**Product brief: 1 kW AC servomotor with holding brake and absolute encoder**

**Who and why**
- Builders of robots and machine tools need a compact axis motor that holds its load when power fails and knows its position at switch-on.

**Ratings**
- 1 kW; 3.18 N m at 3000 rpm; 11.13 N m peak; 6000 rpm top speed at less torque
- 220 V drive: 6.3 A lasting, 20.9 A for 3 s
- Brake holds 3.2 N m without power; releases on 24 V ±10 %, at most 0.5 A
- Encoder: 17 bits a turn; turns counted on the drive's battery while power is off

**Fits**
- 80 mm square flange, pilot 70 h7, four M6 bolts on a 90 mm circle, tightened from behind
- Shaft 19 h6, 35 mm out from the flange face, 6 mm key, M5 end thread
- One cable for power, earth and brake, one for signals; both unplug at the motor

**Loads and life**
- 392 N sideways near the shaft's tip and 147 N along it
- Bearings: 15 000 h at 3000 rpm under both loads

**Size and mass**
- At most 160 mm behind the flange face
- At most 55 mm from shaft axis to the top of the connectors, without plugs
- At most 3.8 kg

**Environment**
- Air up to 40 °C, bolted to a metal machine part
- IP67, coolant splash
- Insulation class F

**Volume and cost**
- 30 000 a year
- Works cost of at most €120, bought parts included

**Maker**
- A motor maker with its own casting, stamping and machining.
- Our stamping dies free one piece a stroke.
- Assembly is by hand at benches, so pieces whose angle matters must not go in wrongly.

**Service**
- The encoder's cover must come off without losing the stored zero.

**Design reasoning**

Stations are distances behind the flange face.

**1. What the brief asks of the structure**

- The side load acts 2 mm from the tip. With bearing centres at 11 and 121.5 mm, the front bearing carries 392 × 154.5/110.5 = 548 N and the rear one 392 × 44/110.5 = 156 N.
- Rated torque at 3000 rpm gives 3.18 × 314 = 1000 W at the shaft; the heat from the losses must leave mostly through the flange.
- The brake must work with a hot coil and a low supply.

**2. Order along the shaft**

From the front: seal, front bearing (5 to 17), stator stack (21 to 68.5), brake (84.75 to 116), rear bearing (116 to 127), encoder.

The alternative puts the rear bearing right behind the rotor, with brake and encoder on a free tail. The encoder magnet would then end about 39 mm beyond the bearing instead of 8 mm, and shaft runout would reach the sensor enlarged. The brake therefore goes between rotor and bearing. The front bearing's boss nests inside the end turns, and the brake hub starts inside the ring of leads. Both save length.

**3. Torque from an 80 mm frame**

- The rotor is 49 mm across and 47.5 mm long, in a 50 mm bore. Rated torque asks 3.18/(2π × 0.0245² × 0.0475) = 18 kPa of the gap, which surface magnets give.
- The peak sets the length. By estimate, a 45 mm stack would give 10.6 to 10.9 N m at 20.9 A and miss 11.13. Reaching it takes 45 × 11.13/10.6 = 47.3 mm, so 95 sheets make 47.5 mm, at a cost in length and magnets.
- Ten poles on twelve teeth keep the yoke thin: 3.35 mm behind each slot, against 6 mm teeth.
- A closed stator ring leaves 0.7 mm between finished coils, too little for a winding needle. Twelve loose teeth wind well but need sorting and aligning by hand. I stamp a chain joined by 0.5 mm hinges: opened 15 degrees at each hinge, it gives the needle 2.5 mm. It serves the cost aim, since coils are wound directly on the teeth.
- Each coil has 31 turns of 0.85 mm wire. PPS end insulators suit class F.
- The stator is shrunk in by 0.1 mm. At 80 K of warming, aluminium outgrows steel by about 75 × 10⁻⁵ × 80 = 0.06 mm, and bore tolerance can take 0.03 more. Potting between the housing's front ribs therefore keys the stator as well.
- At 6000 rpm a 13.5 g magnet pulls outward with 0.0135 × 0.0228 × 628² = 121 N. Glue and a 0.25 mm glass wrap hold it; alone, the wrap would carry 10 × 121/(2π × 47.5 × 0.25) = 16 MPa, of several hundred.

**4. Shaft and bearings**

- A 20 mm journal follows from the 19 mm shaft end. A thin 20 × 37 × 9 bearing, rated about 6.4 kN, lasts (6400/548)³ million turns, or 8800 h, and fails the target. A 6004 at about 9.4 kN gives 28 000 h.
- The rear 6202 locates the shaft, which keeps the housing's growth out of the encoder's 1 mm gap. A retainer clamps its outer ring against the brake's back. The front bearing floats on a 90 N wave washer.
- Bending is highest under the front bearing: 392 × 44/(π × 20³/32) = 22 MPa. The 42CrMo4 is there so that the seal track can be hardened, which the model doesn't call for yet.

**5. A brake that releases hot**

- A permanent-magnet brake releases only inside a band of current. This coil's current falls from 0.35 A cold at 24 V to 0.23 A at 120 °C and 21.6 V, so I use springs, which need only enough pull.
- Six springs give 266 N on two faces at 26.5 mm mean radius: 2 × 0.35 × 266 × 0.0265 = 4.9 N m. It holds 3.2 N m down to a friction number of 0.23.
- Spacers (6.85), armature (3.2) and disc (3.5) leave a 0.15 mm gap. All three are finished to thickness, so nobody adjusts it. I estimate release up to 0.32 mm, which leaves the rest for wear.

**6. Encoder within the length**

A self-contained encoder about 40 mm long would end near 168 mm, and it is a costly bought unit. A disc magnet on the tail, facing a sensor chip on our own board, ends at 144.6 mm. A steel shield covers the board. The harness plug passes through a window in it, so the cover comes off while carrier and zero stay put.

**7. Housings, water and bolts**

- Iron housings would add about 0.9 kg and reach 4.2 kg. Both are die-cast A380.
- The corners are relieved to a radius of 39.6 mm. An M6 cap head reaches in to 40 mm, so it passes.
- Water meets a lip seal, O-rings at the joint and under the cover, and a gasket under each socket. The housing and cover screws lie outside the O-rings.
- Round threaded connectors, about 25 mm high, would stand some 66 mm above the axis. Low flanged sockets stop at 47.8 mm.

**8. Leads**

- The joint lies at 90.2 mm, behind the power socket, so its leads are joined while the housing is open and empty.
- A heavy-copper ring joins the coils in star. Phase and brake leads lie round a guard that keeps them off the rotor. The earth lead has a loop, so it tears last.
- The brake's leads end in a keyed plug, joined while the housings are 50 mm apart. Seven thin leads run round the shield and up to the signal socket.

**9. Making**

- Die-cast, then machined: stator housing (four diagonal slides), brake housing. Both need draft and cored thick places.
- Stamped: stator and rotor laminations, balance plates, retainer, armature, brake plate; the shield is also drawn. One piece a stroke means the rotor sheet has its own die.
- Sintered: brake hub and magnet body, whose teeth and coil groove come from the press.
- Turned: shaft, magnet holder, spacers, cover sleeves.
- Injection-moulded: cover, carrier, guard, end insulators.
- Hot-pressed: friction disc. Compression-moulded: gaskets and plug seal.
- Coiled: brake springs. Die-cut: nameplate.
- Etched boards: connection ring and encoder board.
- Bought: bearings, lip seal, O-rings, magnets, sockets, wire, screws, keys, dowels.

**10. Assembly and service**

1. Stack the chain, insulate, wind and close it; shrink it into the warm housing and pot it.
2. Fit ring, guard, earth tag and power socket; join the leads and pot the ring.
3. Press the core on the shaft; glue and wrap the magnets, balance, then add front bearing and brake hub.
4. Build the brake on a mandrel and screw it into its housing.
5. Mesh hub and disc on the bench, in view, then fit rear bearing, circlip and retainer.
6. Guide the rotor into the stator, plug in the brake, close the joint.
7. Fit magnet, carrier, board and shield.
8. Plug in the harness and store the zero; fit cover, shaft seal, key and nameplate; test.

Three dowels make brake housing, brake and encoder fit one way only. The connection ring still fits twelve ways, the guard and the encoder cover four each, the shield three and the signal socket two, against the brief; each needs a locating lug or an uneven hole pattern.

**11. Check against the brief**

- Rated torque and power: to be tested; I estimate 3.5 N m at 6.3 A.
- Peak torque: to be tested; I estimate 11.2 to 11.5 N m at 20.9 A against 11.13. The low estimate, 10.6 × 47.5/45 = 11.2 N m, is so close that the peak must still be measured.
- 6000 rpm: to be tested. At an estimated 35.8 V per 1000 rpm the motor makes 215 V, which leaves little of 220 V, so how far the drive must weaken the field has to be worked out before the test.
- Holding torque: by calculation 4.9 N m, and at least 3.2 while the friction number stays above 0.24, worn lining included; the compound's assumed 0.35 is to be tested.
- Brake supply: current met, 26.4/68 = 0.39 A of 0.5 with the coil at 20 °C. Hot release at 21.6 V to be tested.
- Encoder's 17 bits and turn count: to be tested. First the board needs a battery-fed turn counter and an RS-485 driver; the model has only the angle sensor and a socket on it.
- Mounting and separate cables: met. Shaft end: 35 mm out, but the 19 mm diameter runs only 28 mm from the tip, up to the undercut before the seal's 20 mm journal; the buyer must be asked whether the hub needs more.
- Shaft loads: met. A notch factor of 3 makes 3 × 22 = 66 MPa of alternating bending, and peak torque adds 9 MPa of shear at the undercut, against some 300 MPa of fatigue strength.
- Bearing life: fatigue life met by calculation, about 28 000 h in front and 22 000 h behind against 15 000 h, where 147 N and the washer's 90 N add up: (7600/(0.56 × 156 + 1.65 × 237))³ million turns. The grease's life in hot bearings is to be tested.
- Length: met, 144.6 mm of 160. Connector height: met, 47.8 mm of 55.
- Mass: met by estimate, 3.3 kg of 3.8.
- Class F: to be tested; I expect 120 to 135 °C in the winding, depending on the machine part behind the flange.
- IP67: to be tested, above all the lip at 6.3 m/s. Silicone swells in oily coolant, so the socket gaskets and plug seal must change to FKM first.
- Service: met for the zero within a turn; the carrier stays screwed down. Unplugging the harness cuts off the battery, though, so the count of turns must be set again. Whether the buyer counts that as part of the zero is open; if so, the board needs its own backup cell.
- Volume: served by casting, stamping, sintering and moulding.
- Cost: not costed; parts and labour must be added up against €120 before release. The wound chain, sintered brake parts and own encoder serve it.
- Weak spots: the encoder board may reach 100 °C, and its connector is rated for 105 °C. The brake's plug is rated for 125 °C and sits beside the winding. The class F test must take both connectors' temperatures, and one that exceeds its rating gives way to a type for more heat.

design.py (build123d, millimetres) builds the pieces and their assembly, and ends with product, the parts list, where each made piece names the folder of its shop programs. Its other words: bodies: what moves as one, the first standing still; joins: how the copies of a body hold; joints: a tree, each at 0 in the pose drawn; after: joints that move first; flexible: thin and springy; stops: copies that meet at the end of a range; springs: their two ends; cables: drawn only; order: each copy with the way it comes from, and how far; show: about six seconds of the product at work; stands: false if it is held, hung or bolted down; mounted: what a wall, door or bench holds; part_of: the larger machine; carries: the load of its use; yearly: how many are made in a year; spec: the ratings, loads, sizes and flows of such a product; drives: what moves each axis; tolerances: datums, sizes and fits that matter, by piece. Part 1 of 2:

FILE: design.py
"""1 kW AC servomotor, 80 mm flange, with a spring-applied brake and a magnetic absolute encoder.

Round pieces have their own z along the motor's axis toward the rear, x toward the far side and y up.
A size that ends in _at is a station: its distance behind the flange face.
"""
from math import acos, atan2, ceil, cos, degrees, hypot, radians, sin, tan

from build123d import *


frame = 80
flange_t, flange_corner, flange_draft = 7.5, 8, 1
pilot_d, pilot_h = 70, 3
mount_pcd, mount_hole = 90, 7
recess_r, recess_depth = (19.5, 31.5), 2  # ring-shaped recess in the pilot's face

# Outline of the body: four flats with a lobe at each side, and a relief at each corner.
# The reliefs pass the head of an ISO 4762 M6, and the neck leaves its ISO 7089 washer a flat seat
lobe, lobe_r, root_r, relief_r = 24.5, 3.3, 4, 39.6
neck_at, neck_lobe, neck_lobe_r, neck_relief_r, neck_blend = 20, 24.2, 2.2, 38.4, 0.6
joint_at, rear_at, end_at = 90.2, 127.8, 144.6
screw_pcd, housing_screw_angle, cover_screw_angle = 83.5, 60, 30
m2_drill, m25_drill, m3_drill, m5_drill, m2_clear, m25_clear, m3_clear, countersink_d = 1.6, 2.05, 2.5, 4.2, 2.2, 2.7, 3.4, 5.6
lead_in = 0.5

# Three ISO 2338 dowels clock the brake housing, the brake and the encoder, so that each fits one way only
dowel_d, dowel_l, dowel_drill, dowel_clear = 2, 8, 1.85, 2.1
joint_dowel, joint_dowel_in, brake_dowel_angle, encoder_dowel_in = (37.7, 15.5), 5, 105, 6.2

# Inside of the stator housing
seal_d, seal_w, seal_lip_d = 32, 5, 26
front_bearing = (20, 42, 12)
front_floor_at, front_bearing_at, front_boss_r = 3, 5, 24.2
front_boss_at = front_bearing_at + front_bearing[2]
bore_d, bore_lead_in = 75, (0.4, 1)
core_r, core_draft = 36.05, 0.8
front_ribs, rib_t, rib_at, rib_draft = 6, 2.6, 10.5, 2
housing_thread, housing_hole, m2_thread, m2_hole = 9, 10.5, 2.8, 3.4

# Power socket and its pad
power_at, power_y, pad_top, pad_draft, pad_blend = 78.9, -8.1, 41.5, 12, 0.8
power_base, power_base_t, power_ear_t, power_screws = (21, 28), 2.3, 1.8, (16, 23.6)
power_collar, power_collar_top = (14, 15.6), 6.3
power_pins, brake_pin_y, power_keyway, power_keyway_y = (7.6, 6.2), 3.1, (2.4, 1.4, 3.5), 6.1
# Under the socket each crimp lies in a well of its own: 4.6 of creepage from a phase to the brake's contacts
well_block, well_block_y, well_depth, barrel_end, power_barrel, brake_barrel = (12.4, 10.8), 0.8, 1.5, 0.3, 1.9, 1.3
window, window_r = (13.4, 13.4), 2.2
earth_y, earth_boss_d, earth_seat_d, earth_depth, lug_t, lug_l, lug_angle = -8, 6, 6.6, 3.2, 0.5, 4.6, -25
# Each socket seats hard and squeezes its gasket by 23 % in a groove; both lie so far from the opening's edge
gasket_band, gasket_h, groove_band, groove_h = (0.4, 1.4), 1.3, (0.1, 1.7), 1

# Stator: a chain of twelve teeth. The yoke is slit behind each slot up to a thin hinge at the rim, and right through at the seam.
# It is wound while each hinge stands 15 degrees open, which leaves the needle 2.5 between full coils; then it is closed and shrunk in
sheet_t, sheets, stack_at = 0.5, 95, 21
stack = sheet_t * sheets
stack_end_at = stack_at + stack
slots, first_tooth = 12, 15
stator_bore, shrink_fit = 50, 0.1
tooth_w, tooth_neck, tooth_root, shoe_edge, slot_mouth, slot_bottom = 6, 26.3, 33.6, 25.2, 2.6, 34.2
hinge_web, hinge_hole, slit, seam_angle, seam_groove = 0.5, 0.7, 0.02, 270, 2  # the groove takes the key of the fitting tool
peg_r, peg_slot, peg_play, peg_h = 34.8, (2, 1.2), 0.1, 2.5
liner_t, liner_bend, liner_lap, liner_pleat = 0.25, 0.3, 2, (0.9, 0.8)  # the liners lap over the insulators at both ends; the pleat opens with the hinge
insulator_r, insulator_h, insulator_draft, saddle_h, saddle_r, cheek_w, rim_h = 35.8, 7.4, 0.5, 2.8, 0.8, 9.8, 0.8
# 31 turns of 0.85 wire, 0.92 over the enamel, lie in five layers of 7, 6, 7, 6 and 5: 6.45 along the tooth and 4.1 high
coil_span, coil_build, coil_gap = (26.6, 33.15), 4.2, 0.7
coil_tail, tail_pin_d, tail_over = (32.6, 3.2), 1.5, 0.6  # each tail and each phase lead ends in a crimped pin
ring_r, ring_t, ring_hole, lead_r = (25.4, 34.8), 1.6, 1.7, 32.7
ring_at = stack_end_at + insulator_h
guard_at = ring_at + ring_t
phase_angles = {"U": 300, "V": 180, "W": 60}
ring_potting_t, power_lead_d, brake_lead_d = 1.2, 1.3, 1
guard_wall, guard_h, guard_foot_t, guard_feet, guard_peg_d, guard_peg_hole = 1.2, 6.6, 1.4, {0: 8, 240: 4}, 1.5, 1.7  # feet: width at each angle
brake_socket, brake_socket_r, brake_plug_in, brake_plug_out = (5.6, 9, 4), 29.6, 4, 4

# Rotor with ten surface magnets
poles, core_d, magnet_t, magnet_angle, wrap_t, glue_line = 10, 42.4, 3, 32.5, 0.25, 0.05
nib_w, nib_h = 1.2, 0.7
plate_d, plate_t = 48, 1.9
rotor_d = core_d + 2 * (glue_line + magnet_t + wrap_t)

# Shaft: end 19 h6 x 35 with a DIN 6885 key 6 x 6
shaft_d, shaft_out, shoulder_at = 19, 35, -4.2
undercut_at, undercut_depth = (-7, -5.9, -5.4), 0.3
key_w, key_l, keyway_l, keyway_depth, key_angle = 6, 22, 26, 3.5, 30
key_fit = 0.03  # both keyways are P9
end_thread, end_thread_l, end_hole_l = 5, 15, 18
collar_d, seat_d, knurl_fit, hub_seat_d, tail_d = 25, 22, 0.08, 19, 18.6
journal_fit, rear_journal_fit, hub_fit = 0.01, 0.005, 0.02  # both journals are k5, which leaves the bearings their inner clearance
rear_bearing = (15, 35, 11)  # 6202
clip_groove_d, clip_groove_w, clip_t = 14.3, 1.1, 1  # DIN 471 15 x 1
shaft_end_at, tail_bore_d, tail_bore_l = 129.5, 8, 3.5

# Brake housing
spigot_h, spigot_play, shell_draft, room_d = 5.5, 0.04, 0.75, 70.2
o_ring_size = (72, 1.5)
spigot_groove_d, spigot_groove_w, spigot_groove_off = 72.7, 2, 1.4  # the stator housing's bore squeezes this O-ring by 23 %
wall_at, wall_t = 116, 3.5
rear_boss_r, rear_room_r = 21, 35
stand_d, stand_h = 63.5, 1.5
encoder_at = rear_at + stand_h
cover_groove_r, cover_groove_w, cover_groove_depth = 36.9, 2.4, 1.15
# The rear bearing locates the shaft: its outer ring stands proud of its seat, and a retainer clamps it against the brake's back
rear_bearing_at, bearing_proud = wall_at, 0.2
retainer_d, retainer_bore, retainer_t, retainer_pcd, retainer_room_d = 51.5, 29.5, 1.9, 44, 52
post_pcd, post_d, post_angle, dowel_post_d = 58, 6.4, 30, 5
lobe_core_d, lobe_core_l, lobe_core_draft = 5, 29, 1.2
short_thread, short_hole = 7.5, 9

# Brake, closed as it is without supply: 266 N of springs on two faces at a radius of 26.5 hold 4.9 N m at a friction number of 0.35, and 3.2 down to 0.23.
# At 120 C and 21.6 V the coil pulls 400 N across 0.2 and 297 N across 0.3, so it releases up to 0.32; the new gap is 0.11 to 0.19
brake_d, brake_bore, body_h, body_recess_d, body_chamfer, brake_gap = 70, 21, 22, 29, 0.6, 0.15
groove_r, groove_depth, coil_wall = (19, 28), 17, 0.4
pole_pcd, spacer_angle, brake_screw_pcd, brake_screw_angle, lead_angle, lead_notch = 63, 30, 62, 90, 195, 4
springs, spring_d, spring_wire, spring_coils, spring_free, pocket_d, pocket_depth = 6, 5, 0.9, 15, 25, 5.2, 18
armature_d, armature_t, brake_plate_d, brake_plate_t, brake_plate_bore = 69.4, 3.2, 69.8, 2.4, 44
spacer_d, guide_w, plate_thread, plate_hole = 5, 5.3, 7.5, 9
disc_d, disc_t, lining_d, lining_h, disc_boss_d, disc_boss_h, disc_mouth = 57, 3.5, 49, 0.3, 41, 3, (2.1, 1.2)
hub_teeth, hub_d, hub_root_d, hub_l, hub_chamfer, spline_play = 16, 35.5, 32, 12, 0.9, 0.1
hub_key, hub_key_l, hub_key_depth, hub_gap = 5, 10, 3, 0.8
chamfer_land = 0.2  # the flat that ends each chamfer of a sintered piece
body_at = wall_at - body_h
armature_at = body_at - brake_gap - armature_t
disc_at = armature_at - disc_t
brake_plate_at = disc_at - brake_plate_t
hub_at = armature_at - hub_gap - hub_l
spacer_l = body_at - disc_at
spring_l = pocket_depth + brake_gap

# Encoder
holder_d, holder_h, target_d, target_t = 14, 5.7, 10, 2.5
sensor, sensor_gap = (5, 4.4, 1.2), 1
board_d, board_t, board_pcd, board_screw_angle = 45, 1.6, 35, 30
board_at = shaft_end_at + holder_h + sensor_gap + sensor[2]
board_pin_d, board_pin_angles = 2, (80, 330)
carrier_d, carrier_t, carrier_bore, carrier_skirt, carrier_play, head_room_d = 66, 2, 25, 1.2, 0.15, 6.5
shield_d, shield_t, shield_bore, shield_depth, shield_bend = 65, 0.61, 47, 9.9, 1.5
shield_at = encoder_at + carrier_t
header_angle, header_r, header, shield_window = 210, 19.2, (9, 5.35, 4.4), (12, 4.8)

# Encoder cover and socket
cover_at = rear_at
cover_frame, cover_relief_r, cover_lobe, notch = 79, 39.2, 24.4, (32.8, 17.5)
rim_t, cup_d, cover_wall, cover_draft, cover_blend, tower_blend = 6.3, 70.6, 2, 1, 0.8, 1.2
cover_mouth_r, rim_core, rim_core_d = 35, (37, 14.8), 2.2
sleeve_d, sleeve_bore, sleeve_hole = 4.3, 3.2, 4.4
tower_y, tower_w, tower_at, tower_top = 12.75, 22.9, 131, 41.3
signal_at, signal_base, signal_base_t, signal_screws = 137.7, (13.6, 22.5), 2, (9, 17.7)
signal_collar, signal_collar_top, plug_seal_at, plug_seal_cord = (7.6, 12), 6.2, 3.3, 1.2
signal_pins = [(-1, -3), (1, -2), (-1, -1), (1, 0), (-1, 1), (1, 2), (-1, 3)]
signal_pin_d, signal_tail = 0.6, 2
tower_window, tower_window_r, tower_pilot_l = (8.6, 11.2), 2, 6.6
gusset_h, gusset_arc = 3, 10
gate_dimple, gate_pip = 3.2, 1.8
nameplate, nameplate_at, nameplate_t = (37, 20), 38.5, 0.15

BASE = (Align.CENTER, Align.CENTER, Align.MIN)
TOP = (Align.CENTER, Align.CENTER, Align.MAX)
OUTWARD = (Align.MIN, Align.CENTER)


def slope(angle):
    return tan(radians(angle))


def polar(r, angle):
    return r * cos(radians(angle)), r * sin(radians(angle))


def spun(point, angle):
    x, y = point[:2]
    return (*polar(hypot(x, y), degrees(atan2(y, x)) + angle), *point[2:])


def ring_of(pcd, count, start):
    return [polar(pcd / 2, start + k * 360 / count) for k in range(count)]


def corners_of(size):
    return [(i * size[0] / 2, j * size[1] / 2) for i in (-1, 1) for j in (-1, 1)]


def outline(points, plane=Plane.XY):
    """A closed sketch through (x, y) or (x, y, corner radius)."""
    with BuildSketch(plane) as sketch:
        Polygon(*[p[:2] for p in points], align=None)
        for radius in {p[2] for p in points if len(p) > 2}:
            spots = [Vector(p[:2]) for p in points if p[2:] == (radius,)]
            fillet([v for v in sketch.vertices() if any((Vector(v) - s).length < 1e-4 for s in spots)], radius)
    return sketch.sketch


def section(points):
    """A half section through (radius, z), to revolve about z."""
    return outline(points, Plane.XZ)


def body_outline(side, corner, relief, z=0):
    """Four flats between rounded lobes, and four reliefs for the mounting bolts."""
    with BuildSketch(Plane.XY.offset(z)) as sketch:
        Circle(relief)
        Rectangle(frame - 2, frame - 2, mode=Mode.INTERSECT)
        Rectangle(frame, 2 * side)
        Rectangle(2 * side, frame)
        roots = [v for v in sketch.vertices() if abs(hypot(v.X, v.Y) - relief) < 0.01]
        fillet(roots, root_r)
        fillet([v for v in sketch.vertices() if abs(hypot(v.X, v.Y) - hypot(frame / 2, side)) < 0.01], corner)
    return sketch.sketch


def cover_outline():
    """The body's outline with a notch for each housing screw."""
    with BuildSketch() as sketch:
        Circle(cover_relief_r)
        with PolarLocations(0, 4):
            with Locations((0, cover_lobe)):
                Rectangle(cover_frame / 2, cover_lobe + notch[1] + 2, align=(Align.MIN, Align.MAX))
        with PolarLocations(0, 4):
            with Locations((notch[0], -notch[1])):
                RectangleRounded(15, 9, lobe_r, align=(Align.MIN, Align.MAX), mode=Mode.SUBTRACT)
        for r, radius in ((hypot(cover_frame / 2, cover_lobe), lobe_r), (hypot(cover_frame / 2, notch[1]), 3)):
            fillet([v for v in sketch.vertices() if abs(hypot(v.X, v.Y) - r) < 0.01], radius)
        on_relief = [v for v in sketch.vertices() if abs(hypot(v.X, v.Y) - cover_relief_r) < 0.001]
        roots = [v for v in on_relief if abs(min(abs(v.X), abs(v.Y)) - cover_lobe) < 0.01]
        edges = [v for v in on_relief if abs(max(abs(v.X), abs(v.Y)) - notch[0]) < 0.01]
        fillet(roots, root_r)
        fillet([v for v in sketch.vertices() if any((Vector(v) - Vector(e)).length < 0.001 for e in edges)], 2)
    return sketch.sketch


def on_top(z, across, height):
    """A plane on top of a housing: x along the motor, y toward the far side, z up."""
    return Plane((across, height, z), x_dir=(0, 0, 1), z_dir=(0, 1, 0))


pad_plane = on_top(power_at, power_y, pad_top)


# ---------------------------------------------------------------- housings

def flange_outline():
    with BuildSketch() as flange:
        Rectangle(frame, frame)
        chamfer(flange.vertices(), flange_corner)
        fillet(flange.vertices(), 1.5)
    return flange.sketch


def stator_housing_skin():
    """Flange, neck, barrel and socket pad, as one solid."""
    back = lambda r: flange_t + (mount_pcd / 2 - r) * slope(flange_draft)
    with BuildPart() as skin:
        revolve(section([(0, 0), (frame, 0), *[(r, back(r)) for r in (frame, frame / 3)], (0, back(frame / 3))]), Axis.Z)
        extrude(body_outline(neck_lobe, neck_lobe_r, neck_relief_r), neck_at)
        fillet([e for e in skin.edges() if abs((e @ 0.5).Z - flange_t) < 0.5 and (e @ 0.5).length < frame - 10], neck_blend)
        extrude(flange_outline(), neck_at, mode=Mode.INTERSECT)
        extrude(body_outline(lobe, lobe_r, relief_r, neck_at), joint_at - neck_at)
        with BuildSketch(pad_plane):
            RectangleRounded(*power_base, 2)
        extrude(amount=-3, taper=-pad_draft)
        fillet([e for e in skin.edges(Select.NEW) if e.bounding_box().max.Y < pad_top - 1], pad_blend)
    return skin.part


def cored_r(z):
    """Radius of the stator housing's bore as cast."""
    return core_r + (z - front_floor_at) * slope(core_draft)


def front_pocket():
    """The cored room round the front bearing's boss, between its ribs."""
    with BuildPart() as pocket:
        boss_foot = front_boss_r + (front_boss_at - front_floor_at) * slope(rib_draft)
        revolve(section([(boss_foot, front_floor_at, 1.5), (core_r, front_floor_at, 1.5), (cored_r(stack_at + 1), stack_at + 1),
                         (front_boss_r - (stack_at + 1 - front_boss_at) * slope(rib_draft), stack_at + 1)]), Axis.Z)
        with BuildSketch(Plane.XY.offset(rib_at)):
            with PolarLocations(front_boss_r - 2, front_ribs):
                Rectangle(14, rib_t - 0.6, align=OUTWARD)
        extrude(amount=front_floor_at - rib_at - 1, taper=-rib_draft, mode=Mode.SUBTRACT)
    return pocket.part


def pilot_recess(rise=0):
    """Half section of the recess in the pilot's face."""
    (inner, outer), top, floor = recess_r, -pilot_h - rise, recess_depth - pilot_h
    lean = slope(15)
    return section([(inner - rise * lean, top), (outer + rise * lean, top), (outer - recess_depth * lean, floor, 1), (inner + recess_depth * lean, floor, 1)])


def make_stator_housing():
    seat, c = front_bearing[1] / 2, lead_in
    with BuildPart() as housing:
        add(stator_housing_skin())
        revolve(section([(0, 0), (0, -pilot_h), (pilot_d / 2 - c, -pilot_h), (pilot_d / 2, c - pilot_h), (pilot_d / 2, 0)]), Axis.Z)
        revolve(pilot_recess(), Axis.Z, mode=Mode.SUBTRACT)
        add(front_pocket(), mode=Mode.SUBTRACT)
        # Seal seat, bearing seat, and the stator's bore with its stop and the O-ring's lead-in
        revolve(section([
            (0, -pilot_h), (seal_d / 2 + c, -pilot_h), (seal_d / 2, c - pilot_h), (seal_d / 2, seal_w - pilot_h), (seal_lip_d / 2, seal_w - pilot_h),
            (seal_lip_d / 2, front_floor_at), (seat, front_floor_at), (seat, front_boss_at - c), (seat + c, front_boss_at),
            (front_boss_r + 1.5, front_boss_at), (front_boss_r + 1.5, stack_at), (bore_d / 2, stack_at),
            (bore_d / 2, joint_at - bore_lead_in[1]), (bore_d / 2 + bore_lead_in[0], joint_at), (0, joint_at)]), Axis.Z, mode=Mode.SUBTRACT)
        with Locations(*ring_of(mount_pcd, 4, 45)):
            Cylinder(mount_hole / 2, flange_t + 1, align=BASE, mode=Mode.SUBTRACT)
        with Locations(Plane.XY.offset(joint_at)), Locations(*ring_of(screw_pcd, 4, housing_screw_angle)):
            tapped_hole(3, housing_thread, m3_drill, housing_hole)
        with Locations((*joint_dowel, joint_at)):
            dowel_hole(joint_dowel_in)
        # Window for the leads, and the earth screw's boss and seat at its side
        with BuildSketch(pad_plane) as opening:
            Rectangle(*window)
            with Locations((0, earth_y)):
                Circle(earth_boss_d / 2, mode=Mode.SUBTRACT)
            fillet([v for v in opening.vertices() if abs(abs(v.Y) - window[1] / 2) < 0.01], window_r)
        extrude(amount=-9, mode=Mode.SUBTRACT)
        with BuildSketch(pad_plane):
            with Locations((0, earth_y + 3)):
                SlotCenterToCenter(6, earth_seat_d, rotation=90)
        extrude(amount=-earth_depth, mode=Mode.SUBTRACT)
        with Locations(pad_plane):
            with Locations((0, earth_y)):
                Cylinder(3 / 2, 11, align=TOP, mode=Mode.SUBTRACT)
            with Locations(*corners_of(power_screws)):
                tapped_hole(2, m2_thread, m2_drill, m2_hole)
    return housing.part


def tapped_hole(d, length, drill, depth):
    """A blind thread and its drilled hole, down from the current locations."""
    Cylinder(d / 2, length, align=TOP, mode=Mode.SUBTRACT)
    Cylinder(drill / 2, depth, align=TOP, mode=Mode.SUBTRACT)


def dowel_hole(length):
    """A reamed seat and its drilled hole, down from the current locations."""
    Cylinder(dowel_d / 2, length, align=TOP, mode=Mode.SUBTRACT)
    Cylinder(dowel_drill / 2, length + 1, align=TOP, mode=Mode.SUBTRACT)


shell_l, wall_z, encoder_z = rear_at - joint_at, wall_at - joint_at, encoder_at - joint_at
retainer_z = wall_z + rear_bearing[2] - bearing_proud
brake_dowel, encoder_dowel = polar(brake_screw_pcd / 2, brake_dowel_angle), (post_pcd / 2, 0)
joint_dowel_room, brake_dowel_room = dowel_l - joint_dowel_in + 1, dowel_l - wall_t + 1


def rear_pocket(rise=0):
    """The cored room behind the rear wall, between three ribs with a post each, the retainer's bosses and the dowel's post."""
    floor, top, lean = wall_z + wall_t, encoder_z + rise, slope(rib_draft)
    with BuildPart() as pocket:
        revolve(section([(rear_boss_r + (encoder_z - floor) * lean, floor, 1), (rear_room_r - (encoder_z - floor) * lean, floor, 0.8),
                         (rear_room_r + rise * lean, top), (rear_boss_r - rise * lean, top)]), Axis.Z)
        with BuildSketch(Plane.XY.offset(floor - 1)):
            with PolarLocations(rear_boss_r - 3, 3, post_angle):
                Rectangle(post_pcd / 2 - rear_boss_r + 3, rib_t + 0.8, align=OUTWARD)
            with PolarLocations(post_pcd / 2, 3, post_angle):
                Circle(post_d / 2 + 0.4)
            with PolarLocations(retainer_pcd / 2, 3):
                Circle(post_d / 2 + 0.4)
            SlotCenterPoint(((retainer_pcd + post_pcd) / 4, 0), encoder_dowel, dowel_post_d + 0.8)
        extrude(amount=top - floor + 2, taper=rib_draft, mode=Mode.SUBTRACT)
    return pocket.part


def lobe_cores(rise=0):
    """Tapered cored holes that lighten the eight lobes."""
    with BuildPart() as cores:
        with Locations((0, 0, -rise)), Locations(*ring_of(screw_pcd, 4, housing_screw_angle), *ring_of(screw_pcd, 4, cover_screw_angle)):
            Cone(lobe_core_d / 2 + rise * slope(lobe_core_draft), lobe_core_d / 2 - lobe_core_l * slope(lobe_core_draft), lobe_core_l + rise, align=BASE)
    return cores.part


def spigot_profile():
    """The spigot's outside from its nose to the joint face, with the O-ring's groove."""
    r, bottom, c = (bore_d - spigot_play) / 2, spigot_groove_d / 2, lead_in
    front, rear = -spigot_groove_off - spigot_groove_w, -spigot_groove_off
    return [(r - c, -spigot_h), (r, c - spigot_h), (r, front), (bottom, front), (bottom, rear), (r, rear), (r, 0)]


def make_brake_housing():
    """Origin on the joint face."""
    room, seat, c = room_d / 2, rear_bearing[1] / 2, lead_in
    with BuildPart() as housing:
        extrude(body_outline(lobe, lobe_r, relief_r), shell_l, taper=shell_draft)
        revolve(section([(0, -spigot_h), *spigot_profile(), (0, 0)]), Axis.Z)
        # A raised stand that centres the encoder, and the groove of the cover's O-ring
        with BuildSketch(Plane.XY.offset(shell_l)):
            Circle(stand_d / 2)
        extrude(amount=stand_h)
        with BuildSketch(Plane.XY.offset(shell_l)):
            Circle(cover_groove_r + cover_groove_w / 2)
            Circle(cover_groove_r - cover_groove_w / 2, mode=Mode.SUBTRACT)
        extrude(amount=-cover_groove_depth, mode=Mode.SUBTRACT)
        # The brake's room, the rear bearing's seat and the retainer's room
        revolve(section([
            (0, -spigot_h), (room + c, -spigot_h), (room, c - spigot_h), (room, wall_z), (seat, wall_z), (seat, retainer_z - c), (seat + c, retainer_z),
            (retainer_room_d / 2, retainer_z), (retainer_room_d / 2, encoder_z), (0, encoder_z)]), Axis.Z, mode=Mode.SUBTRACT)
        add(rear_pocket(), mode=Mode.SUBTRACT)
        add(lobe_cores(), mode=Mode.SUBTRACT)
        with Locations(*ring_of(screw_pcd, 4, housing_screw_angle)):
            Cylinder(m3_clear / 2, shell_l, align=BASE, mode=Mode.SUBTRACT)
        with Locations(joint_dowel):
            Cylinder(dowel_clear / 2, joint_dowel_room, align=BASE, mode=Mode.SUBTRACT)
        with Locations((0, 0, wall_z)):
            with Locations(*ring_of(brake_screw_pcd, 3, brake_screw_angle)):
                Cylinder(m3_clear / 2, wall_t, align=BASE, mode=Mode.SUBTRACT)
            with Locations(brake_dowel):
                Cylinder(dowel_d / 2, wall_t, align=BASE, mode=Mode.SUBTRACT)
        for z, spots in ((shell_l, ring_of(screw_pcd, 4, cover_screw_angle)), (encoder_z, ring_of(post_pcd, 3, post_angle)), (retainer_z, ring_of(retainer_pcd, 3, 0))):
            with Locations((0, 0, z)), Locations(*spots):
                tapped_hole(3, short_thread, m3_drill, short_hole)
        with Locations((*encoder_dowel, encoder_z)):
            dowel_hole(encoder_dowel_in)
    return housing.part


def make_bearing_retainer():
    with BuildPart() as retainer:
        add(tube(retainer_d, retainer_bore, retainer_t))
        with Locations(*ring_of(retainer_pcd, 3, 0)):
            Hole(m3_clear / 2)
    return retainer.part


cover_l, tower_z = end_at - cover_at, tower_at - cover_at
tower_plane = on_top(signal_at - cover_at, tower_y, tower_top)


def cover_skin():
    """Rim, cup and socket tower, as one solid with its origin on the brake housing."""
    with BuildPart() as cup:
        with BuildSketch(Plane.XY.offset(tower_z)) as plan:
            Circle(cup_d / 2)
            with Locations((tower_y, 0)):
                Rectangle(tower_w, tower_top + 1, align=(Align.CENTER, Align.MIN))
            fillet([v for v in plan.vertices() if 1 < v.Y < tower_top], tower_blend)
        extrude(amount=cover_l - tower_z)
        draft([f for f in cup.faces() if abs(f.normal_at().Z) < 0.1], Plane.XY.offset(tower_z), cover_draft)
        fillet(cup.edges().group_by(Axis.Z)[-1], cover_blend)
        split(bisect_by=tower_plane, keep=Keep.BOTTOM)
    with BuildPart() as skin:
        extrude(cover_outline(), rim_t)
        draft([f for f in skin.faces() if abs(f.normal_at().Z) < 0.1], Plane.XY, cover_draft)
        fillet(skin.edges().group_by(Axis.Z)[-1], 0.4)
        add(cup.part)
        fillet([e for e in skin.edges().filter_by(GeomType.CIRCLE) if abs((e @ 0.5).Z - rim_t) < 0.01 and abs(e.radius - cup_d / 2) < 0.2], cover_blend)
    return skin.part


def cover_room():
    """The cup's inside, with a step that hollows the rim."""
    inner, step, deep = cup_d / 2 - cover_wall, rim_t - cover_wall, cover_l - cover_wall
    pilot_angle = degrees(atan2(tower_top - tower_pilot_l, tower_y - signal_screws[1] / 2))
    with BuildPart() as room:
        revolve(section([(0, 0), (cover_mouth_r + 0.1, 0), (cover_mouth_r, step, 0.5), (inner, step), (inner - (deep - step) * slope(cover_draft), deep, 0.8), (0, deep)]), Axis.Z)
        # A gusset in the step keeps a watertight wall under the socket's nearest screw
        gusset = [(inner, step), (cover_mouth_r + 0.1, step - gusset_h), (cover_mouth_r + 0.1, step)]
        revolve(outline(gusset, Plane.XZ.rotated((0, 0, pilot_angle - gusset_arc / 2))), Axis.Z, gusset_arc, mode=Mode.SUBTRACT)
    return room.part


def tower_opening():
    with BuildSketch() as opening:
        RectangleRounded(*tower_window, tower_window_r)
    return opening.sketch


def tower_shaft():
    """The way for the harness down the tower, and the blind pilot holes of the socket's screws."""
    with BuildPart() as way:
        extrude(tower_plane * tower_opening(), -19, taper=0.7)
        with Locations(tower_plane), Locations(*corners_of(signal_screws)):
            Cone(0.8, 0.9, tower_pilot_l, align=TOP)
    return way.part


def cover_holes():
    """Holes for the four sleeves, and cores in the rim's thick places."""
    with BuildPart() as holes:
        with Locations(*ring_of(screw_pcd, 4, cover_screw_angle)):
            Cone(sleeve_hole / 2 + 0.06, sleeve_hole / 2, rim_t, align=BASE)
        with PolarLocations(0, 4), Locations(rim_core, (rim_core[0], -rim_core[1])):
            Cone(rim_core_d / 2, rim_core_d / 2 - 0.1, rim_t - cover_wall, align=BASE)
    return holes.part


def make_encoder_cover():
    with BuildPart() as cover:
        add(cover_skin())
        for hollow in (cover_room(), tower_shaft(), cover_holes()):
            add(hollow, mode=Mode.SUBTRACT)
        # Dimple round the gate's pip
        revolve(section([(gate_pip / 2, cover_l), (gate_pip / 2 + 0.1, cover_l - 0.4), (gate_dimple / 2 - 0.3, cover_l - 0.4), (gate_dimple / 2, cover_l)]), Axis.Z, mode=Mode.SUBTRACT)
    return cover.part


def make_cover_sleeve():
    """It carries the screw's load past the plastic."""
    return tube(sleeve_d, sleeve_bore, rim_t)


def make_nameplate():
    with BuildPart() as plate:
        with BuildSketch():
            RectangleRounded(*nameplate, 0.5)
        extrude(amount=nameplate_t)
    return plate.part


# ---------------------------------------------------------------- stator

half_pitch = 180 / slots
teeth = [first_tooth + 2 * half_pitch * k for k in range(slots)]
joints = [a - half_pitch for a in teeth]
yoke_r = (bore_d + shrink_fit) / 2
hinge_r, slit_end = yoke_r - hinge_web - hinge_hole / 2, yoke_r - hinge_web - hinge_hole


def tooth_side():
    """One side of a tooth that lies along +x: the shoe's edge, the neck, the root, and the corner of the slot's flat bottom."""
    shoe = shoe_edge * slope(half_pitch) - slot_mouth / 2 / cos(radians(half_pitch))
    corner = (slot_bottom - tooth_root * cos(radians(half_pitch))) / sin(radians(half_pitch))
    return [(shoe_edge, shoe), (tooth_neck, tooth_w / 2), (tooth_root, tooth_w / 2), (tooth_root, corner)]


def slot_wall():
    """The same, as one side of a slot that lies along +x."""
    return [spun(p, -half_pitch) for p in tooth_side()]


def mirrored(side):
    """Points on one side of the x axis, and back along the other."""
    return [*side, *[(p[0], -p[1], *p[2:]) for p in side[::-1]]]


def slot_outline():
    """A slot, open toward the bore."""
    shoe, neck, root, corner = slot_wall()
    return mirrored([(stator_bore / 2 - 1.5, shoe[1]), (*shoe, 0.3), (*neck, 0.5), (*root, 0.5), (*corner, 0.5)])


def make_stator_lamination():
    """Drawn closed, as it is stamped and as it sits in the housing."""
    with BuildPart() as sheet:
        with BuildSketch():
            Circle(yoke_r)
            Circle(stator_bore / 2, mode=Mode.SUBTRACT)
            with PolarLocations(0, slots, joints[0]):
                add(outline(slot_outline()), mode=Mode.SUBTRACT)
                Rectangle(hinge_r, slit, align=OUTWARD, mode=Mode.SUBTRACT)
            with Locations(*[polar(hinge_r, a) for a in joints if a != seam_angle]):
                Circle(hinge_hole / 2, mode=Mode.SUBTRACT)
            add(rim_slot(seam_groove, slit_end + seam_groove / 2, seam_angle), mode=Mode.SUBTRACT)
            with PolarLocations(peg_r, slots, first_tooth):
                SlotOverall(*peg_slot, mode=Mode.SUBTRACT)
        extrude(amount=sheet_t)
    return sheet.part


def liner_path():
    """The liner's back, from lip to lip along the slot's wall, with its pleat over the slit."""
    shoe, neck, root, corner = slot_wall()
    lip = tuple(n + 0.8 * (s - n) for s, n in zip(shoe, neck))
    path = mirrored([lip, neck, root, corner, (slot_bottom, -liner_pleat[1])])
    return [*path[:5], (slot_bottom - liner_pleat[0], 0), *path[5:]]


def make_slot_liner():
    """z = 0 on the stack's front face."""
    with BuildPart() as liner:
        with BuildSketch(Plane.XY.offset(-liner_lap)):
            with BuildLine():
                FilletPolyline(*liner_path(), radius=liner_bend + liner_t)
                offset(amount=liner_t, side=Side.LEFT)
            make_face()
        extrude(amount=stack + 2 * liner_lap)
    return liner.part


def make_end_insulator():
    """Cheek, saddle and wall for one tooth along +x; z = 0 on the stack. They keep to the tooth's outline, so that the liners lie against them."""
    shoe, neck, root, corner = tooth_side()
    tip = (neck[0] + (shoe[0] - neck[0]) * (cheek_w / 2 - neck[1]) / (shoe[1] - neck[1]), cheek_w / 2)
    end = [spun((r, -0.15), half_pitch) for r in (yoke_r + 1, slot_bottom)]
    with BuildPart() as insulator:
        with BuildSketch():
            for side in ([neck, tip, (stator_bore / 2 - 2, tip[1])], [*end, corner]):
                add(outline(mirrored(side)))
            Circle(insulator_r, mode=Mode.INTERSECT)
            Circle(stator_bore / 2, mode=Mode.SUBTRACT)
        extrude(amount=insulator_h + rim_h, taper=insulator_draft)
        # The connection ring sits in a rebate
        with Locations((0, 0, insulator_h)):
            Cylinder(ring_r[1] + 0.1, rim_h, align=BASE, mode=Mode.SUBTRACT)
        with BuildSketch(Plane.YZ.offset(tooth_neck - 0.5)) as saddle:
            Rectangle(tooth_w, saddle_h, align=(Align.CENTER, Align.MIN))
            fillet(saddle.vertices().group_by(Axis.Y)[-1], saddle_r)
        extrude(amount=tooth_root - tooth_neck + 1)
        with BuildSketch():
            with Locations((peg_r, 0)):
                SlotOverall(*[size - peg_play for size in peg_slot])
        extrude(amount=-peg_h, taper=1)
    return insulator.part


coil_window = (tooth_w + 2 * liner_t, stack + 2 * saddle_h)
tail_top = stack / 2 + insulator_h + ring_t + tail_over


def coil_outside():
    """The room that a coil takes on a tooth that lies along +x; z = 0 in the stack's middle."""
    with BuildPart() as coil:
        with BuildSketch(Plane.YZ.offset(coil_span[0])):
            RectangleRounded(*[size + 2 * coil_build for size in coil_window], coil_build + saddle_r)
        extrude(amount=coil_span[1] - coil_span[0])
        extrude(outline(mirrored([spun((r, -coil_gap / 2), half_pitch) for r in (stator_bore / 2, yoke_r)])), stack, both=True, mode=Mode.INTERSECT)
        with Locations(*[(coil_tail[0], side * coil_tail[1], tail_top) for side in (-1, 1)]):
            Cylinder(tail_pin_d / 2, tail_top - coil_window[1] / 2 - 1, align=TOP)
    return coil.part


def make_stator_coil():
    """31 turns, with both tails toward the connection ring."""
    with BuildPart() as coil:
        add(coil_outside())
        with BuildSketch(Plane.YZ):
            RectangleRounded(*coil_window, saddle_r)
        extrude(amount=bore_d, mode=Mode.SUBTRACT)
    return coil.part


def make_stator_potting():
    """Resin round the coils and down between the housing's ribs, which keys the stator when its fit is hot; z = 0 on the flange face.

    Its skins in the slot mouths and round the insulators are left out
    """
    foot = stack_at - insulator_h - rim_h - 0.2
    with BuildPart() as resin:
        add(front_pocket())
        split(bisect_by=Plane.XY.offset(foot), keep=Keep.BOTTOM)
        with BuildSketch(Plane.XY.offset(foot)):
            Circle(slot_bottom - liner_pleat[0] - 2 * liner_t)
            RegularPolygon(coil_span[0], slots, major_radius=False, rotation=joints[0], mode=Mode.SUBTRACT)
        extrude(amount=ring_at - 0.2 - foot)
        with Locations((0, 0, stack_at + stack / 2)), PolarLocations(0, slots, first_tooth):
            add(coil_outside(), mode=Mode.SUBTRACT)
    return resin.part


coil_holes = [spun((coil_tail[0], side * coil_tail[1]), a) for a in teeth for side in (-1, 1)]
lead_holes = [polar(lead_r, a) for a in phase_angles.values()]
guard_pegs = [polar(lead_r, a) for a in guard_feet]


def make_connection_ring():
    with BuildPart() as board:
        with BuildSketch():
            Circle(ring_r[1])
            Circle(ring_r[0], mode=Mode.SUBTRACT)
            for spots, d in ((coil_holes + lead_holes, ring_hole), (guard_pegs, guard_peg_hole)):
                with Locations(*spots):
                    Circle(d / 2, mode=Mode.SUBTRACT)
        extrude(amount=ring_t)
    return board.part


guard_foot_r = ring_r[1] - 1


def guard_plan():
    """The guard's two feet."""
    with BuildSketch() as feet:
        for angle, width in guard_feet.items():
            with PolarLocations(ring_r[0] + guard_wall / 2, 1, angle):
                Rectangle(guard_foot_r - ring_r[0] - guard_wall / 2, width, align=OUTWARD)
    return feet.sketch


def make_lead_guard():
    """A sleeve that keeps the leads off the rotor and the brake's dust off the leads; z = 0 on the connection ring, where two pegs place it."""
    inner, outer, fence = ring_r[0], ring_r[0] + guard_wall, brake_socket_r + brake_socket[0] / 2 + 0.1
    with BuildPart() as guard:
        revolve(section([(inner, 0), (outer, 0), (outer - 0.1, guard_h), (inner + 0.3, guard_h), (inner + 0.1, guard_h - 0.4)]), Axis.Z)
        extrude(guard_plan(), guard_foot_t)
        # The wide foot carries the brake's socket, between the sleeve and a fence
        with Locations((fence, 0, guard_foot_t)):
            Box(guard_foot_r - fence, guard_feet[0], 1.5, align=(Align.MIN, Align.CENTER, Align.MIN))
        with Locations(*guard_pegs):
            Cone(guard_peg_d / 2 - 0.05, guard_peg_d / 2, ring_t - 0.1, align=TOP)
    return guard.part


def make_ring_potting():
    """Resin over the connection ring and all its joints; z = 0 on the ring."""
    with BuildPart() as resin:
        add(tube(2 * ring_r[1], 2 * (ring_r[0] + guard_wall), ring_potting_t))
        extrude(guard_plan(), ring_potting_t, mode=Mode.SUBTRACT)
        with Locations(*coil_holes):
            Cylinder(tail_pin_d / 2, tail_over, align=BASE, mode=Mode.SUBTRACT)
        with Locations(*lead_holes):
            Hole(power_lead_d / 2 + 0.05)
    return resin.part


def make_brake_socket():
    """The fixed half of the brake's connector, open toward -y, with the groove for its plug's key; z = 0 on the guard's foot."""
    (w, l, h), mouth = brake_socket, (Align.CENTER, Align.MIN, Align.MIN)
    with BuildPart() as socket:
        Box(w, l, h, align=BASE)
        with Locations((0, -l / 2, 0.6)):
            Box(w - 1.2, brake_plug_in, h - 1.6, align=mouth, mode=Mode.SUBTRACT)
            with Locations((1, 0, 0)):
                Box(1, brake_plug_in, h - 1.1, align=mouth, mode=Mode.SUBTRACT)
    return socket.part


def make_brake_plug():
    """In the socket's coordinates."""
    (w, l, h), mouth = brake_socket, (Align.CENTER, Align.MIN, Align.MIN)
    with BuildPart() as plug:
        with Locations((0, -l / 2, 0.6)):
            Box(w - 1.2 + plug_grip, brake_plug_in, h - 1.6, align=mouth)
            with Locations((1, 0, 0)):
                Box(0.9, brake_plug_in, h - 1.2, align=mouth)
        with Locations((0, -l / 2 - brake_plug_out, 0.2)):
            Box(w, brake_plug_out, h - 0.2, align=mouth)
    return plug.part


# ---------------------------------------------------------------- rotor

seat_at = stack_at - plate_t
knurl_end_at = stack_end_at + plate_t + 1
hub_end_at = hub_at + hub_l
clip_at = rear_bearing_at + rear_bearing[2]


def shaft_profile():
    """The shaft's outside from tip to tail, as (radius, station)."""
    c, front, rear = lead_in, (front_bearing[0] + journal_fit) / 2, (rear_bearing[0] + rear_journal_fit) / 2
    seat, hub = (seat_d + knurl_fit) / 2, (hub_seat_d + hub_fit) / 2
    undercut = [(shaft_d / 2 - depth, station) for depth, station in zip((0, undercut_depth, undercut_depth), undercut_at)]
    return [(shaft_d / 2 - c, -shaft_out), (shaft_d / 2, c - shaft_out), *undercut, (front, shoulder_at),
            (front, front_boss_at), (collar_d / 2 - c, front_boss_at), (collar_d / 2, front_boss_at + c), (collar_d / 2, seat_at),
            (seat, seat_at), (seat, knurl_end_at), (seat_d / 2 - 0.2, knurl_end_at + 1), (seat_d / 2 - 0.2, hub_at),
            (hub, hub_at), (hub, hub_end_at), (tail_d / 2, hub_end_at + 1), (tail_d / 2, rear_bearing_at),
            (rear, rear_bearing_at), (rear, shaft_end_at - c), (rear - c, shaft_end_at)]


def make_shaft():
    """Origin in the plane of the flange face; both keyways open toward +x."""
    with BuildPart() as shaft:
        revolve(section([(0, -shaft_out), *shaft_profile(), (0, shaft_end_at)]), Axis.Z)
        with BuildSketch(Plane.XY.offset(clip_at)):
            Circle(rear_bearing[0])
            Circle(clip_groove_d / 2, mode=Mode.SUBTRACT)
        extrude(amount=clip_groove_w, mode=Mode.SUBTRACT)
        with BuildSketch(Plane.YZ.offset(shaft_d / 2 - keyway_depth)):
            with Locations((0, -shaft_out)):
                SlotOverall(2 * keyway_l, key_w - key_fit, rotation=90)
        extrude(amount=key_w, mode=Mode.SUBTRACT)
        with BuildSketch(Plane.YZ.offset(hub_seat_d / 2 - hub_key_depth)):
            with Locations((0, hub_at + hub_l / 2)):
                SlotOverall(hub_key_l, hub_key - key_fit, rotation=90)
        extrude(amount=hub_key, mode=Mode.SUBTRACT)
        with Locations(Plane.YX.offset(shaft_out)):
            tapped_hole(end_thread, end_thread_l, m5_drill, end_hole_l)
            Cone(end_thread / 2, end_thread / 2 + 0.8, 0.8, align=TOP, mode=Mode.SUBTRACT)
        with Locations((0, 0, shaft_end_at)):
            Cylinder(tail_bore_d / 2, tail_bore_l, align=TOP, mode=Mode.SUBTRACT)
            Cone(tail_bore_d / 2, tail_bore_d / 2 + lead_in, lead_in, align=TOP, mode=Mode.SUBTRACT)
            tapped_hole(3, tail_bore_l + short_thread, m3_drill, tail_bore_l + short_hole)
    return shaft.part


def make_rotor_lamination():
    with BuildPart() as sheet:
        with BuildSketch():
            Circle(core_d / 2)
            with PolarLocations(core_d / 2, poles, 180 / poles):
                RectangleRounded(2 * nib_h, nib_w, 0.3)
            Circle(seat_d / 2, mode=Mode.SUBTRACT)
        extrude(amount=sheet_t)
    return sheet.part


def make_rotor_magnet():
    inner = core_d / 2 + glue_line
    with BuildPart() as magnet:
        with BuildSketch(Plane.XZ.rotated((0, 0, -magnet_angle / 2))):
            with Locations((inner, 0)):
                Rectangle(magnet_t, stack, align=Align.MIN)
        revolve(axis=Axis.Z, revolution_arc=magnet_angle)
        chamfer(magnet.edges().filter_by(Axis.Z).sort_by(Axis.X)[-2:], 0.6)
    return magnet.part


def tube(outer, inner, length):
    with BuildPart() as ring:
        with BuildSketch():
            Circle(outer / 2)
            Circle(inner / 2, mode=Mode.SUBTRACT)
        extrude(amount=length)
    return ring.part


def make_magnet_wrap():
    return tube(rotor_d, rotor_d - 2 * wrap_t, stack)


def make_balance_plate():
    return tube(plate_d, seat_d, plate_t)


# ---------------------------------------------------------------- brake

def spline_outline(play):
    """Sixteen teeth with flanks at 30 degrees, grown by play; one stands over each corner of the keyway."""
    root, tip, pitch = hub_root_d / 2 + 2 * play, hub_d / 2 + 2 * play, 360 / hub_teeth
    middle = (hub_root_d + hub_d) / 4
    half = radians(pitch / 4) * middle + play / cos(radians(30))
    flank = [(r, degrees((half - (r - middle) * slope(30)) / r)) for r in (root, tip)]
    tooth = [(flank[0][0], -flank[0][1]), (flank[1][0], -flank[1][1]), flank[1], flank[0]]
    return [(*polar(r, a + (k + 0.5) * pitch), 0.4) for k in range(hub_teeth) for r, a in tooth]


def hub_bore(stock=0):
    """The hub's bore with its keyway."""
    with BuildSketch() as bore:
        Circle(hub_seat_d / 2 - stock)
        RectangleRounded(hub_seat_d / 2 + hub_key - hub_key_depth + 0.4, hub_key + 0.04, 0.4, align=OUTWARD)
    return bore.sketch


def hub_envelope():
    """Half section of the hub's two faces: lead-ins on the teeth and in the bore, the same at both ends."""
    bore, root, tip, land = hub_seat_d / 2, hub_root_d / 2, hub_d / 2, chamfer_land
    face = [(0, lead_in), (bore + land, lead_in), (bore + land + lead_in, 0), (root, 0), (tip - land, hub_chamfer), (tip + 1, hub_chamfer)]
    return section([*face, *[(r, hub_l - z) for r, z in face[::-1]]])


def make_brake_hub():
    with BuildPart() as hub:
        extrude(outline(spline_outline(0)), hub_l)
        extrude(hub_bore(), hub_l, mode=Mode.SUBTRACT)
        revolve(hub_envelope(), Axis.Z, mode=Mode.INTERSECT)
    return hub.part


def friction_blank(stock):
    """Resin-bonded lining; only its thicker outer ring rubs, and this has stock on both faces. The boss has a cone that leads the hub in."""
    step, low, high, boss, mouth = lining_h, -stock, disc_t + stock, disc_boss_d / 2, hub_root_d / 2
    with BuildPart() as disc:
        revolve(section([(0, disc_mouth[1] - disc_boss_h), (mouth, disc_mouth[1] - disc_boss_h), (mouth + disc_mouth[0], -disc_boss_h), (boss - 0.1, -disc_boss_h), (boss, step, 0.5),
                         (lining_d / 2 - step, step), (lining_d / 2 + stock, low), (disc_d / 2 - 0.15, low), (disc_d / 2, disc_t / 2),
                         (disc_d / 2 - 0.15, high), (lining_d / 2 + stock, high), (lining_d / 2 - step, disc_t - step), (0, disc_t - step)]), Axis.Z)
        with BuildSketch(Plane.XY.offset(disc_t)):
            add(outline(spline_outline(spline_play)))
        extrude(amount=-disc_t - disc_boss_h, taper=-0.5, mode=Mode.SUBTRACT)
    return disc.part


def make_friction_disc():
    return friction_blank(0)


def rim_slot(width, centre, angle):
    """A round-ended notch from the brake's rim in to a centre."""
    with BuildSketch() as slot:
        with PolarLocations(centre + 5, 1, angle):
            SlotCenterToCenter(10, width)
    return slot.sketch


lead_notch_r = brake_d / 2 - 2


def coil_groove():
    """The groove for the coil, and the way out for its leads."""
    with BuildSketch() as groove:
        Circle(groove_r[1])
        Circle(groove_r[0], mode=Mode.SUBTRACT)
        with PolarLocations(groove_r[1] - 1, 1, lead_angle):
            Rectangle(10, lead_notch, align=OUTWARD)
    return groove.sketch


def body_back(stock=0):
    """The body's back as (radius, z): room for the rear bearing's inner ring and seal, the face for its outer ring, and a lead-in."""
    rim, top = brake_d / 2 - chamfer_land, body_h + stock
    return [(brake_bore / 2, body_h - 1), (body_recess_d / 2, body_h - 1), (body_recess_d / 2 + 0.2 * (1 + stock), top),
            (rim - body_chamfer - stock, top), (rim, body_h - body_chamfer), (brake_d / 2, body_h - body_chamfer)]


def make_brake_magnet_body():
    """z = 0 on the poles."""
    with BuildPart() as body:
        revolve(section([(brake_bore / 2, 0), *body_back(), (brake_d / 2, 0)]), Axis.Z)
        extrude(coil_groove(), groove_depth, mode=Mode.SUBTRACT)
        with Locations(*ring_of(pole_pcd, springs, 0)):
            Cylinder(pocket_d / 2, pocket_depth, align=BASE, mode=Mode.SUBTRACT)
        with Locations(*[Location((*p, 0), (180, 0, 0)) for p in ring_of(pole_pcd, 3, spacer_angle)]):
            tapped_hole(2.5, plate_thread, m25_drill, plate_hole)
        with Locations((0, 0, body_h)):
            with Locations(*ring_of(brake_screw_pcd, 3, brake_screw_angle)):
                tapped_hole(3, short_thread, m3_drill, short_hole)
            with Locations(brake_dowel):
                Cylinder(dowel_clear / 2, brake_dowel_room, align=TOP, mode=Mode.SUBTRACT)
    return body.part


coil_h = groove_depth - 2 * coil_wall


def make_brake_coil():
    return tube(2 * (groove_r[1] - coil_wall), 2 * (groove_r[0] + coil_wall), coil_h)


def make_brake_potting():
    """Resin round the coil; z = 0 on the poles, and its face lies below them."""
    (inner, outer), t, top = groove_r, coil_wall, groove_depth - coil_h
    with BuildPart() as resin:
        revolve(section([(inner, t), (outer, t), (outer, groove_depth), (outer - t, groove_depth), (outer - t, top), (inner + t, top), (inner + t, groove_depth), (inner, groove_depth)]), Axis.Z)
        with BuildSketch(Plane.XY.offset(top + 1)):
            with PolarLocations(outer - 1, 1, lead_angle):
                Rectangle(2, lead_notch, align=OUTWARD)
        extrude(amount=groove_depth, mode=Mode.SUBTRACT)
    return resin.part


def make_brake_armature():
    """It covers both poles, and slides on the three spacers."""
    with BuildPart() as armature:
        add(tube(armature_d, brake_bore, armature_t))
        for k in range(3):
            extrude(rim_slot(guide_w, pole_pcd / 2, spacer_angle + 120 * k), armature_t, mode=Mode.SUBTRACT)
        extrude(rim_slot(lead_notch + 0.5, lead_notch_r, lead_angle), armature_t, mode=Mode.SUBTRACT)
    return armature.part


def make_brake_plate():
    """z = 0 on the face with the countersinks; the other face rubs."""
    with BuildPart() as plate:
        add(tube(brake_plate_d, brake_plate_bore, brake_plate_t))
        extrude(rim_slot(lead_notch + 0.5, lead_notch_r, lead_angle), brake_plate_t, mode=Mode.SUBTRACT)
        with Locations(*[Location((*p, 0), (180, 0, 0)) for p in ring_of(pole_pcd, 3, spacer_angle)]):
            CounterSinkHole(m25_clear / 2, countersink_d / 2, counter_sink_angle=90)
    return plate.part


def make_brake_spacer():
    return tube(spacer_d, m25_clear, spacer_l)


def make_brake_spring():
    return tube(spring_d, spring_d - 2 * spring_wire, spring_l)


# ---------------------------------------------------------------- encoder

holder_pilot_d, holder_pilot_l, holder_head_d, target_seat_d = tail_bore_d - 0.03, 3, 6, target_d + 0.05


def make_magnet_holder():
    """z = 0 on the shaft's tail."""
    c, floor = 0.3, holder_h - target_t
    with BuildPart() as holder:
        revolve(section([(m3_clear / 2, -holder_pilot_l), (holder_pilot_d / 2 - c, -holder_pilot_l), (holder_pilot_d / 2, c - holder_pilot_l), (holder_pilot_d / 2, 0),
                         (holder_d / 2, 0), (holder_d / 2, holder_h - c), (holder_d / 2 - c, holder_h), (target_seat_d / 2 + c, holder_h), (target_seat_d / 2, holder_h - c),
                         (target_seat_d / 2, floor), (holder_head_d / 2, floor), (holder_head_d / 2, 0), (m3_clear / 2, 0)]), Axis.Z)
    return holder.part


post_h = board_at - encoder_at


def make_encoder_carrier():
    """z = 0 on the brake housing, where its skirt centres it and the dowel clocks it; three bosses and two pins carry the board."""
    seat, rim = (stand_d + carrier_play) / 2, carrier_d / 2
    with BuildPart() as carrier:
        revolve(section([(carrier_bore / 2, 0), (seat, 0), (seat, 0.3 - carrier_skirt), (seat + 0.3, -carrier_skirt), (rim, -carrier_skirt), (rim, carrier_t), (carrier_bore / 2, carrier_t)]), Axis.Z)
        with BuildSketch():
            with Locations(encoder_dowel):
                SlotOverall(dowel_d + 0.8, dowel_d + 0.02)
            with Locations(*ring_of(retainer_pcd, 3, 0)):
                Circle(head_room_d / 2)
        extrude(amount=carrier_t, mode=Mode.SUBTRACT)
        with Locations((0, 0, carrier_t)):
            with Locations(*ring_of(board_pcd, 3, board_screw_angle)):
                Cone(2.4, 2.25, post_h - carrier_t, align=BASE)
            with Locations(*[polar(board_pcd / 2, a) for a in board_pin_angles]):
                Cone(1.6, 1.45, post_h - carrier_t, align=BASE)
        with Locations((0, 0, post_h)):
            with Locations(*ring_of(board_pcd, 3, board_screw_angle)):
                Cone(0.78, 0.88, post_h, align=TOP, mode=Mode.SUBTRACT)
            with Locations(*[polar(board_pcd / 2, a) for a in board_pin_angles]):
                Cone(board_pin_d / 2 - 0.05, board_pin_d / 2 - 0.1, board_t + 0.5, align=BASE)
        with Locations(*ring_of(post_pcd, 3, post_angle)):
            Hole(m3_clear / 2)
    return carrier.part


def facing_front(point):
    """Where a point of the motor's section lies on the board, whose parts look toward the shaft."""
    return -point[0], point[1]


board_screws = [facing_front(p) for p in ring_of(board_pcd, 3, board_screw_angle)]
board_pins = [facing_front(polar(board_pcd / 2, a)) for a in board_pin_angles]


def make_encoder_board():
    with BuildPart() as board:
        with BuildSketch():
            Circle(board_d / 2)
            with Locations(*board_screws):
                Circle(m2_clear / 2, mode=Mode.SUBTRACT)
            with Locations(*board_pins):
                Circle(board_pin_d / 2, mode=Mode.SUBTRACT)
        extrude(amount=board_t)
    return board.part

def shield_line(out):
    """The shield's inner (out = 0) or outer (out = thickness) face, from its axis to its rim."""
    r = shield_bore / 2 + out
    return [(0, shield_depth + out), (r, shield_depth + out, shield_bend + out), (r, out, shield_bend + shield_t - out), (shield_d / 2, out)]


plug_z, plug_h = 0.2, 3.8
shield_window_z = board_at - shield_at - plug_z - plug_h / 2


def make_encoder_shield():
    """The window looks toward +x; the plug goes in and out through it while the shield stays on."""
    with BuildPart() as shield:
        revolve(section([*shield_line(0), *shield_line(shield_t)[::-1]]), Axis.Z)
        with Locations(*ring_of(post_pcd, 3, post_angle - header_angle)):
            Hole(m3_clear / 2)
        with BuildSketch(Plane.YZ):
            with Locations((0, shield_window_z)):
                RectangleRounded(*shield_window, 0.7)
        extrude(amount=shield_bore / 2 + 2, mode=Mode.SUBTRACT)
    return shield.part


def make_angle_sensor():
    """TSSOP-16; z = 0 on the board."""
    with BuildPart() as chip:
        Box(sensor[1], sensor[0], sensor[2], align=BASE)
        with GridLocations(1, 0.65, 1, 8):
            Box(6.4, 0.25, 0.3, align=BASE)
    return chip.part


def make_board_header():
    """Molex Pico-Clasp, 7 ways, side entry toward +x; z = 0 on the board."""
    with BuildPart() as socket:
        Box(header[1], header[0], header[2], align=BASE)
        with Locations((0.75, 0, 0.5)):
            Box(header[1] - 1.5, header[0] - 1, header[2] - 1, align=BASE, mode=Mode.SUBTRACT)
        with Locations((0.75, 2, header[2] - 0.5)):
            Box(header[1] - 1.5, 1, 0.25, align=BASE, mode=Mode.SUBTRACT)
    return socket.part


plug_out, plug_grip = header[1] / 2 + 2.8, 0.04


def make_harness_plug():
    """With its keying rib, in the header's coordinates."""
    with BuildPart() as plug:
        with Locations((0.75, 0, 0.5)):
            Box(header[1] - 1.5, header[0] - 1 + plug_grip, header[2] - 1, align=BASE)
        with Locations((0.75, 2, header[2] - 0.5)):
            Box(header[1] - 1.5, 0.9, 0.2, align=BASE)
        with Locations((header[1] / 2, 0, plug_z)):
            Box(plug_out - header[1] / 2, header[0], plug_h, align=(Align.MIN, Align.CENTER, Align.MIN))
    return plug.part


# ---------------------------------------------------------------- sockets: x along the motor, z up from their seats

power_contacts = corners_of(power_pins)
brake_contacts = [(0, -brake_pin_y), (0, brake_pin_y)]
power_floor, insert_rise, insert_l = 2, 0.6, 1.5
power_inserts = [(0, side * (power_screws[1] / 2 - 0.6)) for side in (-1, 1)]
signal_inserts = [(0, side * signal_screws[1] / 2) for side in (-1, 1)]


def power_opening():
    """One outline round the window and the earth screw's seat."""
    w, h, tip = window[0] / 2, window[1] / 2, earth_y - earth_seat_d / 2
    return outline([(x, y, window_r) for x, y in ((w, h), (-w, h), (-w, -h), (-window_r, tip), (window_r, tip), (w, -h))])


def band(opening, inner, outer):
    """A band round an opening, between two distances from its edge."""
    with BuildSketch() as ring:
        add(offset(opening, outer, mode=Mode.PRIVATE))
        add(offset(opening, inner, mode=Mode.PRIVATE), mode=Mode.SUBTRACT)
    return ring.sketch


def socket_base(size, t, screws, inserts, opening):
    """A flanged base with four screw holes, two bosses for the plug's screws, and the gasket's groove below."""
    with BuildPart() as base:
        with BuildSketch():
            RectangleRounded(*size, 2)
        extrude(amount=t)
        chamfer(base.edges().group_by(Axis.Z)[-1], 0.2)
        with BuildSketch():
            with Locations(*inserts):
                RectangleRounded(4.4, 4.2, 1)
        extrude(amount=t + insert_rise)
        with Locations(*corners_of(screws)):
            Hole(m2_clear / 2)
        with Locations((0, 0, t + insert_rise)), Locations(*inserts):
            Cylinder(1.5, insert_l, align=TOP, mode=Mode.SUBTRACT)
        extrude(band(opening, *groove_band), groove_h, mode=Mode.SUBTRACT)
    return base.part


def make_power_socket():
    with BuildPart() as socket:
        add(socket_base(power_base, power_base_t, power_screws, power_inserts, power_opening()))
        with Locations((0, 0, power_ear_t)), Locations(*corners_of(power_screws)):
            Cylinder(2.15, power_base_t, align=BASE, mode=Mode.SUBTRACT)
        with BuildSketch(Plane.XY.offset(power_base_t)):
            RectangleRounded(*power_collar, 1.6)
        extrude(amount=power_collar_top - power_base_t)
        with BuildSketch(Plane.XY.offset(power_collar_top)):
            RectangleRounded(power_collar[0] - 1.8, power_collar[1] - 1.8, 0.8)
        extrude(amount=-0.9, mode=Mode.SUBTRACT)
        with Locations((0, 0, power_floor)):
            with Locations(*power_contacts):
                Box(3.2, 4.8, power_collar_top, align=BASE, mode=Mode.SUBTRACT)
            with Locations(*brake_contacts):
                Box(2, 3, power_collar_top, align=BASE, mode=Mode.SUBTRACT)
        # The keyway takes a rib of the plug
        with Locations((0, power_keyway_y, power_collar_top)):
            Box(*power_keyway, align=TOP, mode=Mode.SUBTRACT)
        # The block of wells stands off centre, so that the earth screw lets it in one way only
        with BuildSketch():
            with Locations((0, well_block_y)):
                RectangleRounded(*well_block, 2)
        extrude(amount=-well_depth)
        for spots, d in ((power_contacts, power_barrel), (brake_contacts, brake_barrel)):
            with Locations((0, 0, power_floor)), Locations(*spots):
                Cylinder(d / 2, power_floor + well_depth, align=TOP, mode=Mode.SUBTRACT)
    return socket.part


def fork_contact(width, span, barrel):
    """Two leaves for the plug's blade, and a barrel that is crimped on the lead."""
    with BuildPart() as contact:
        with Locations((0, 0, power_floor)):
            Box(width, span, 3.2, align=BASE)
            Cylinder(barrel / 2, power_floor + barrel_end, align=TOP)
            with Locations((0, 0, 0.6)):
                Box(width, span - 1, 3, align=BASE, mode=Mode.SUBTRACT)
    return contact.part


def make_power_contact():
    return fork_contact(2.6, 4.2, power_barrel)


def make_brake_contact():
    return fork_contact(1.4, 1.8, brake_barrel)


def make_encoder_socket():
    with BuildPart() as socket:
        add(socket_base(signal_base, signal_base_t, signal_screws, signal_inserts, tower_opening()))
        with BuildSketch(Plane.XY.offset(signal_base_t)):
            RectangleRounded(*signal_collar, 2)
        extrude(amount=signal_collar_top - signal_base_t)
        fillet(socket.edges().group_by(Axis.Z)[-1], 0.3)
        with BuildSketch(Plane.XY.offset(signal_base_t)):
            RectangleRounded(signal_collar[0] + 1, signal_collar[1] + 1, 2.5)
        extrude(amount=plug_seal_at - plug_seal_cord / 2 - signal_base_t)
        with BuildSketch(Plane.XY.offset(signal_base_t)):
            RectangleRounded(signal_collar[0] - 2, signal_collar[1] - 2, 1)
        extrude(amount=signal_collar_top, mode=Mode.SUBTRACT)
        with Locations(*signal_pins):
            Hole(signal_pin_d / 2)
    return socket.part


def make_encoder_pin():
    with BuildPart() as pin:
        with Locations((0, 0, -signal_tail)):
            Cylinder(signal_pin_d / 2, signal_tail + signal_collar_top - 0.7, align=BASE)
        chamfer(pin.edges().sort_by(Axis.Z)[-1], 0.2)
        with Locations((0, 0, signal_base_t)):
            Cylinder(0.5, 0.4, align=BASE)
    return pin.part


def make_socket_insert():
    """The brass bush for one of the plug's M2 screws."""
    return tube(3, 2, insert_l)
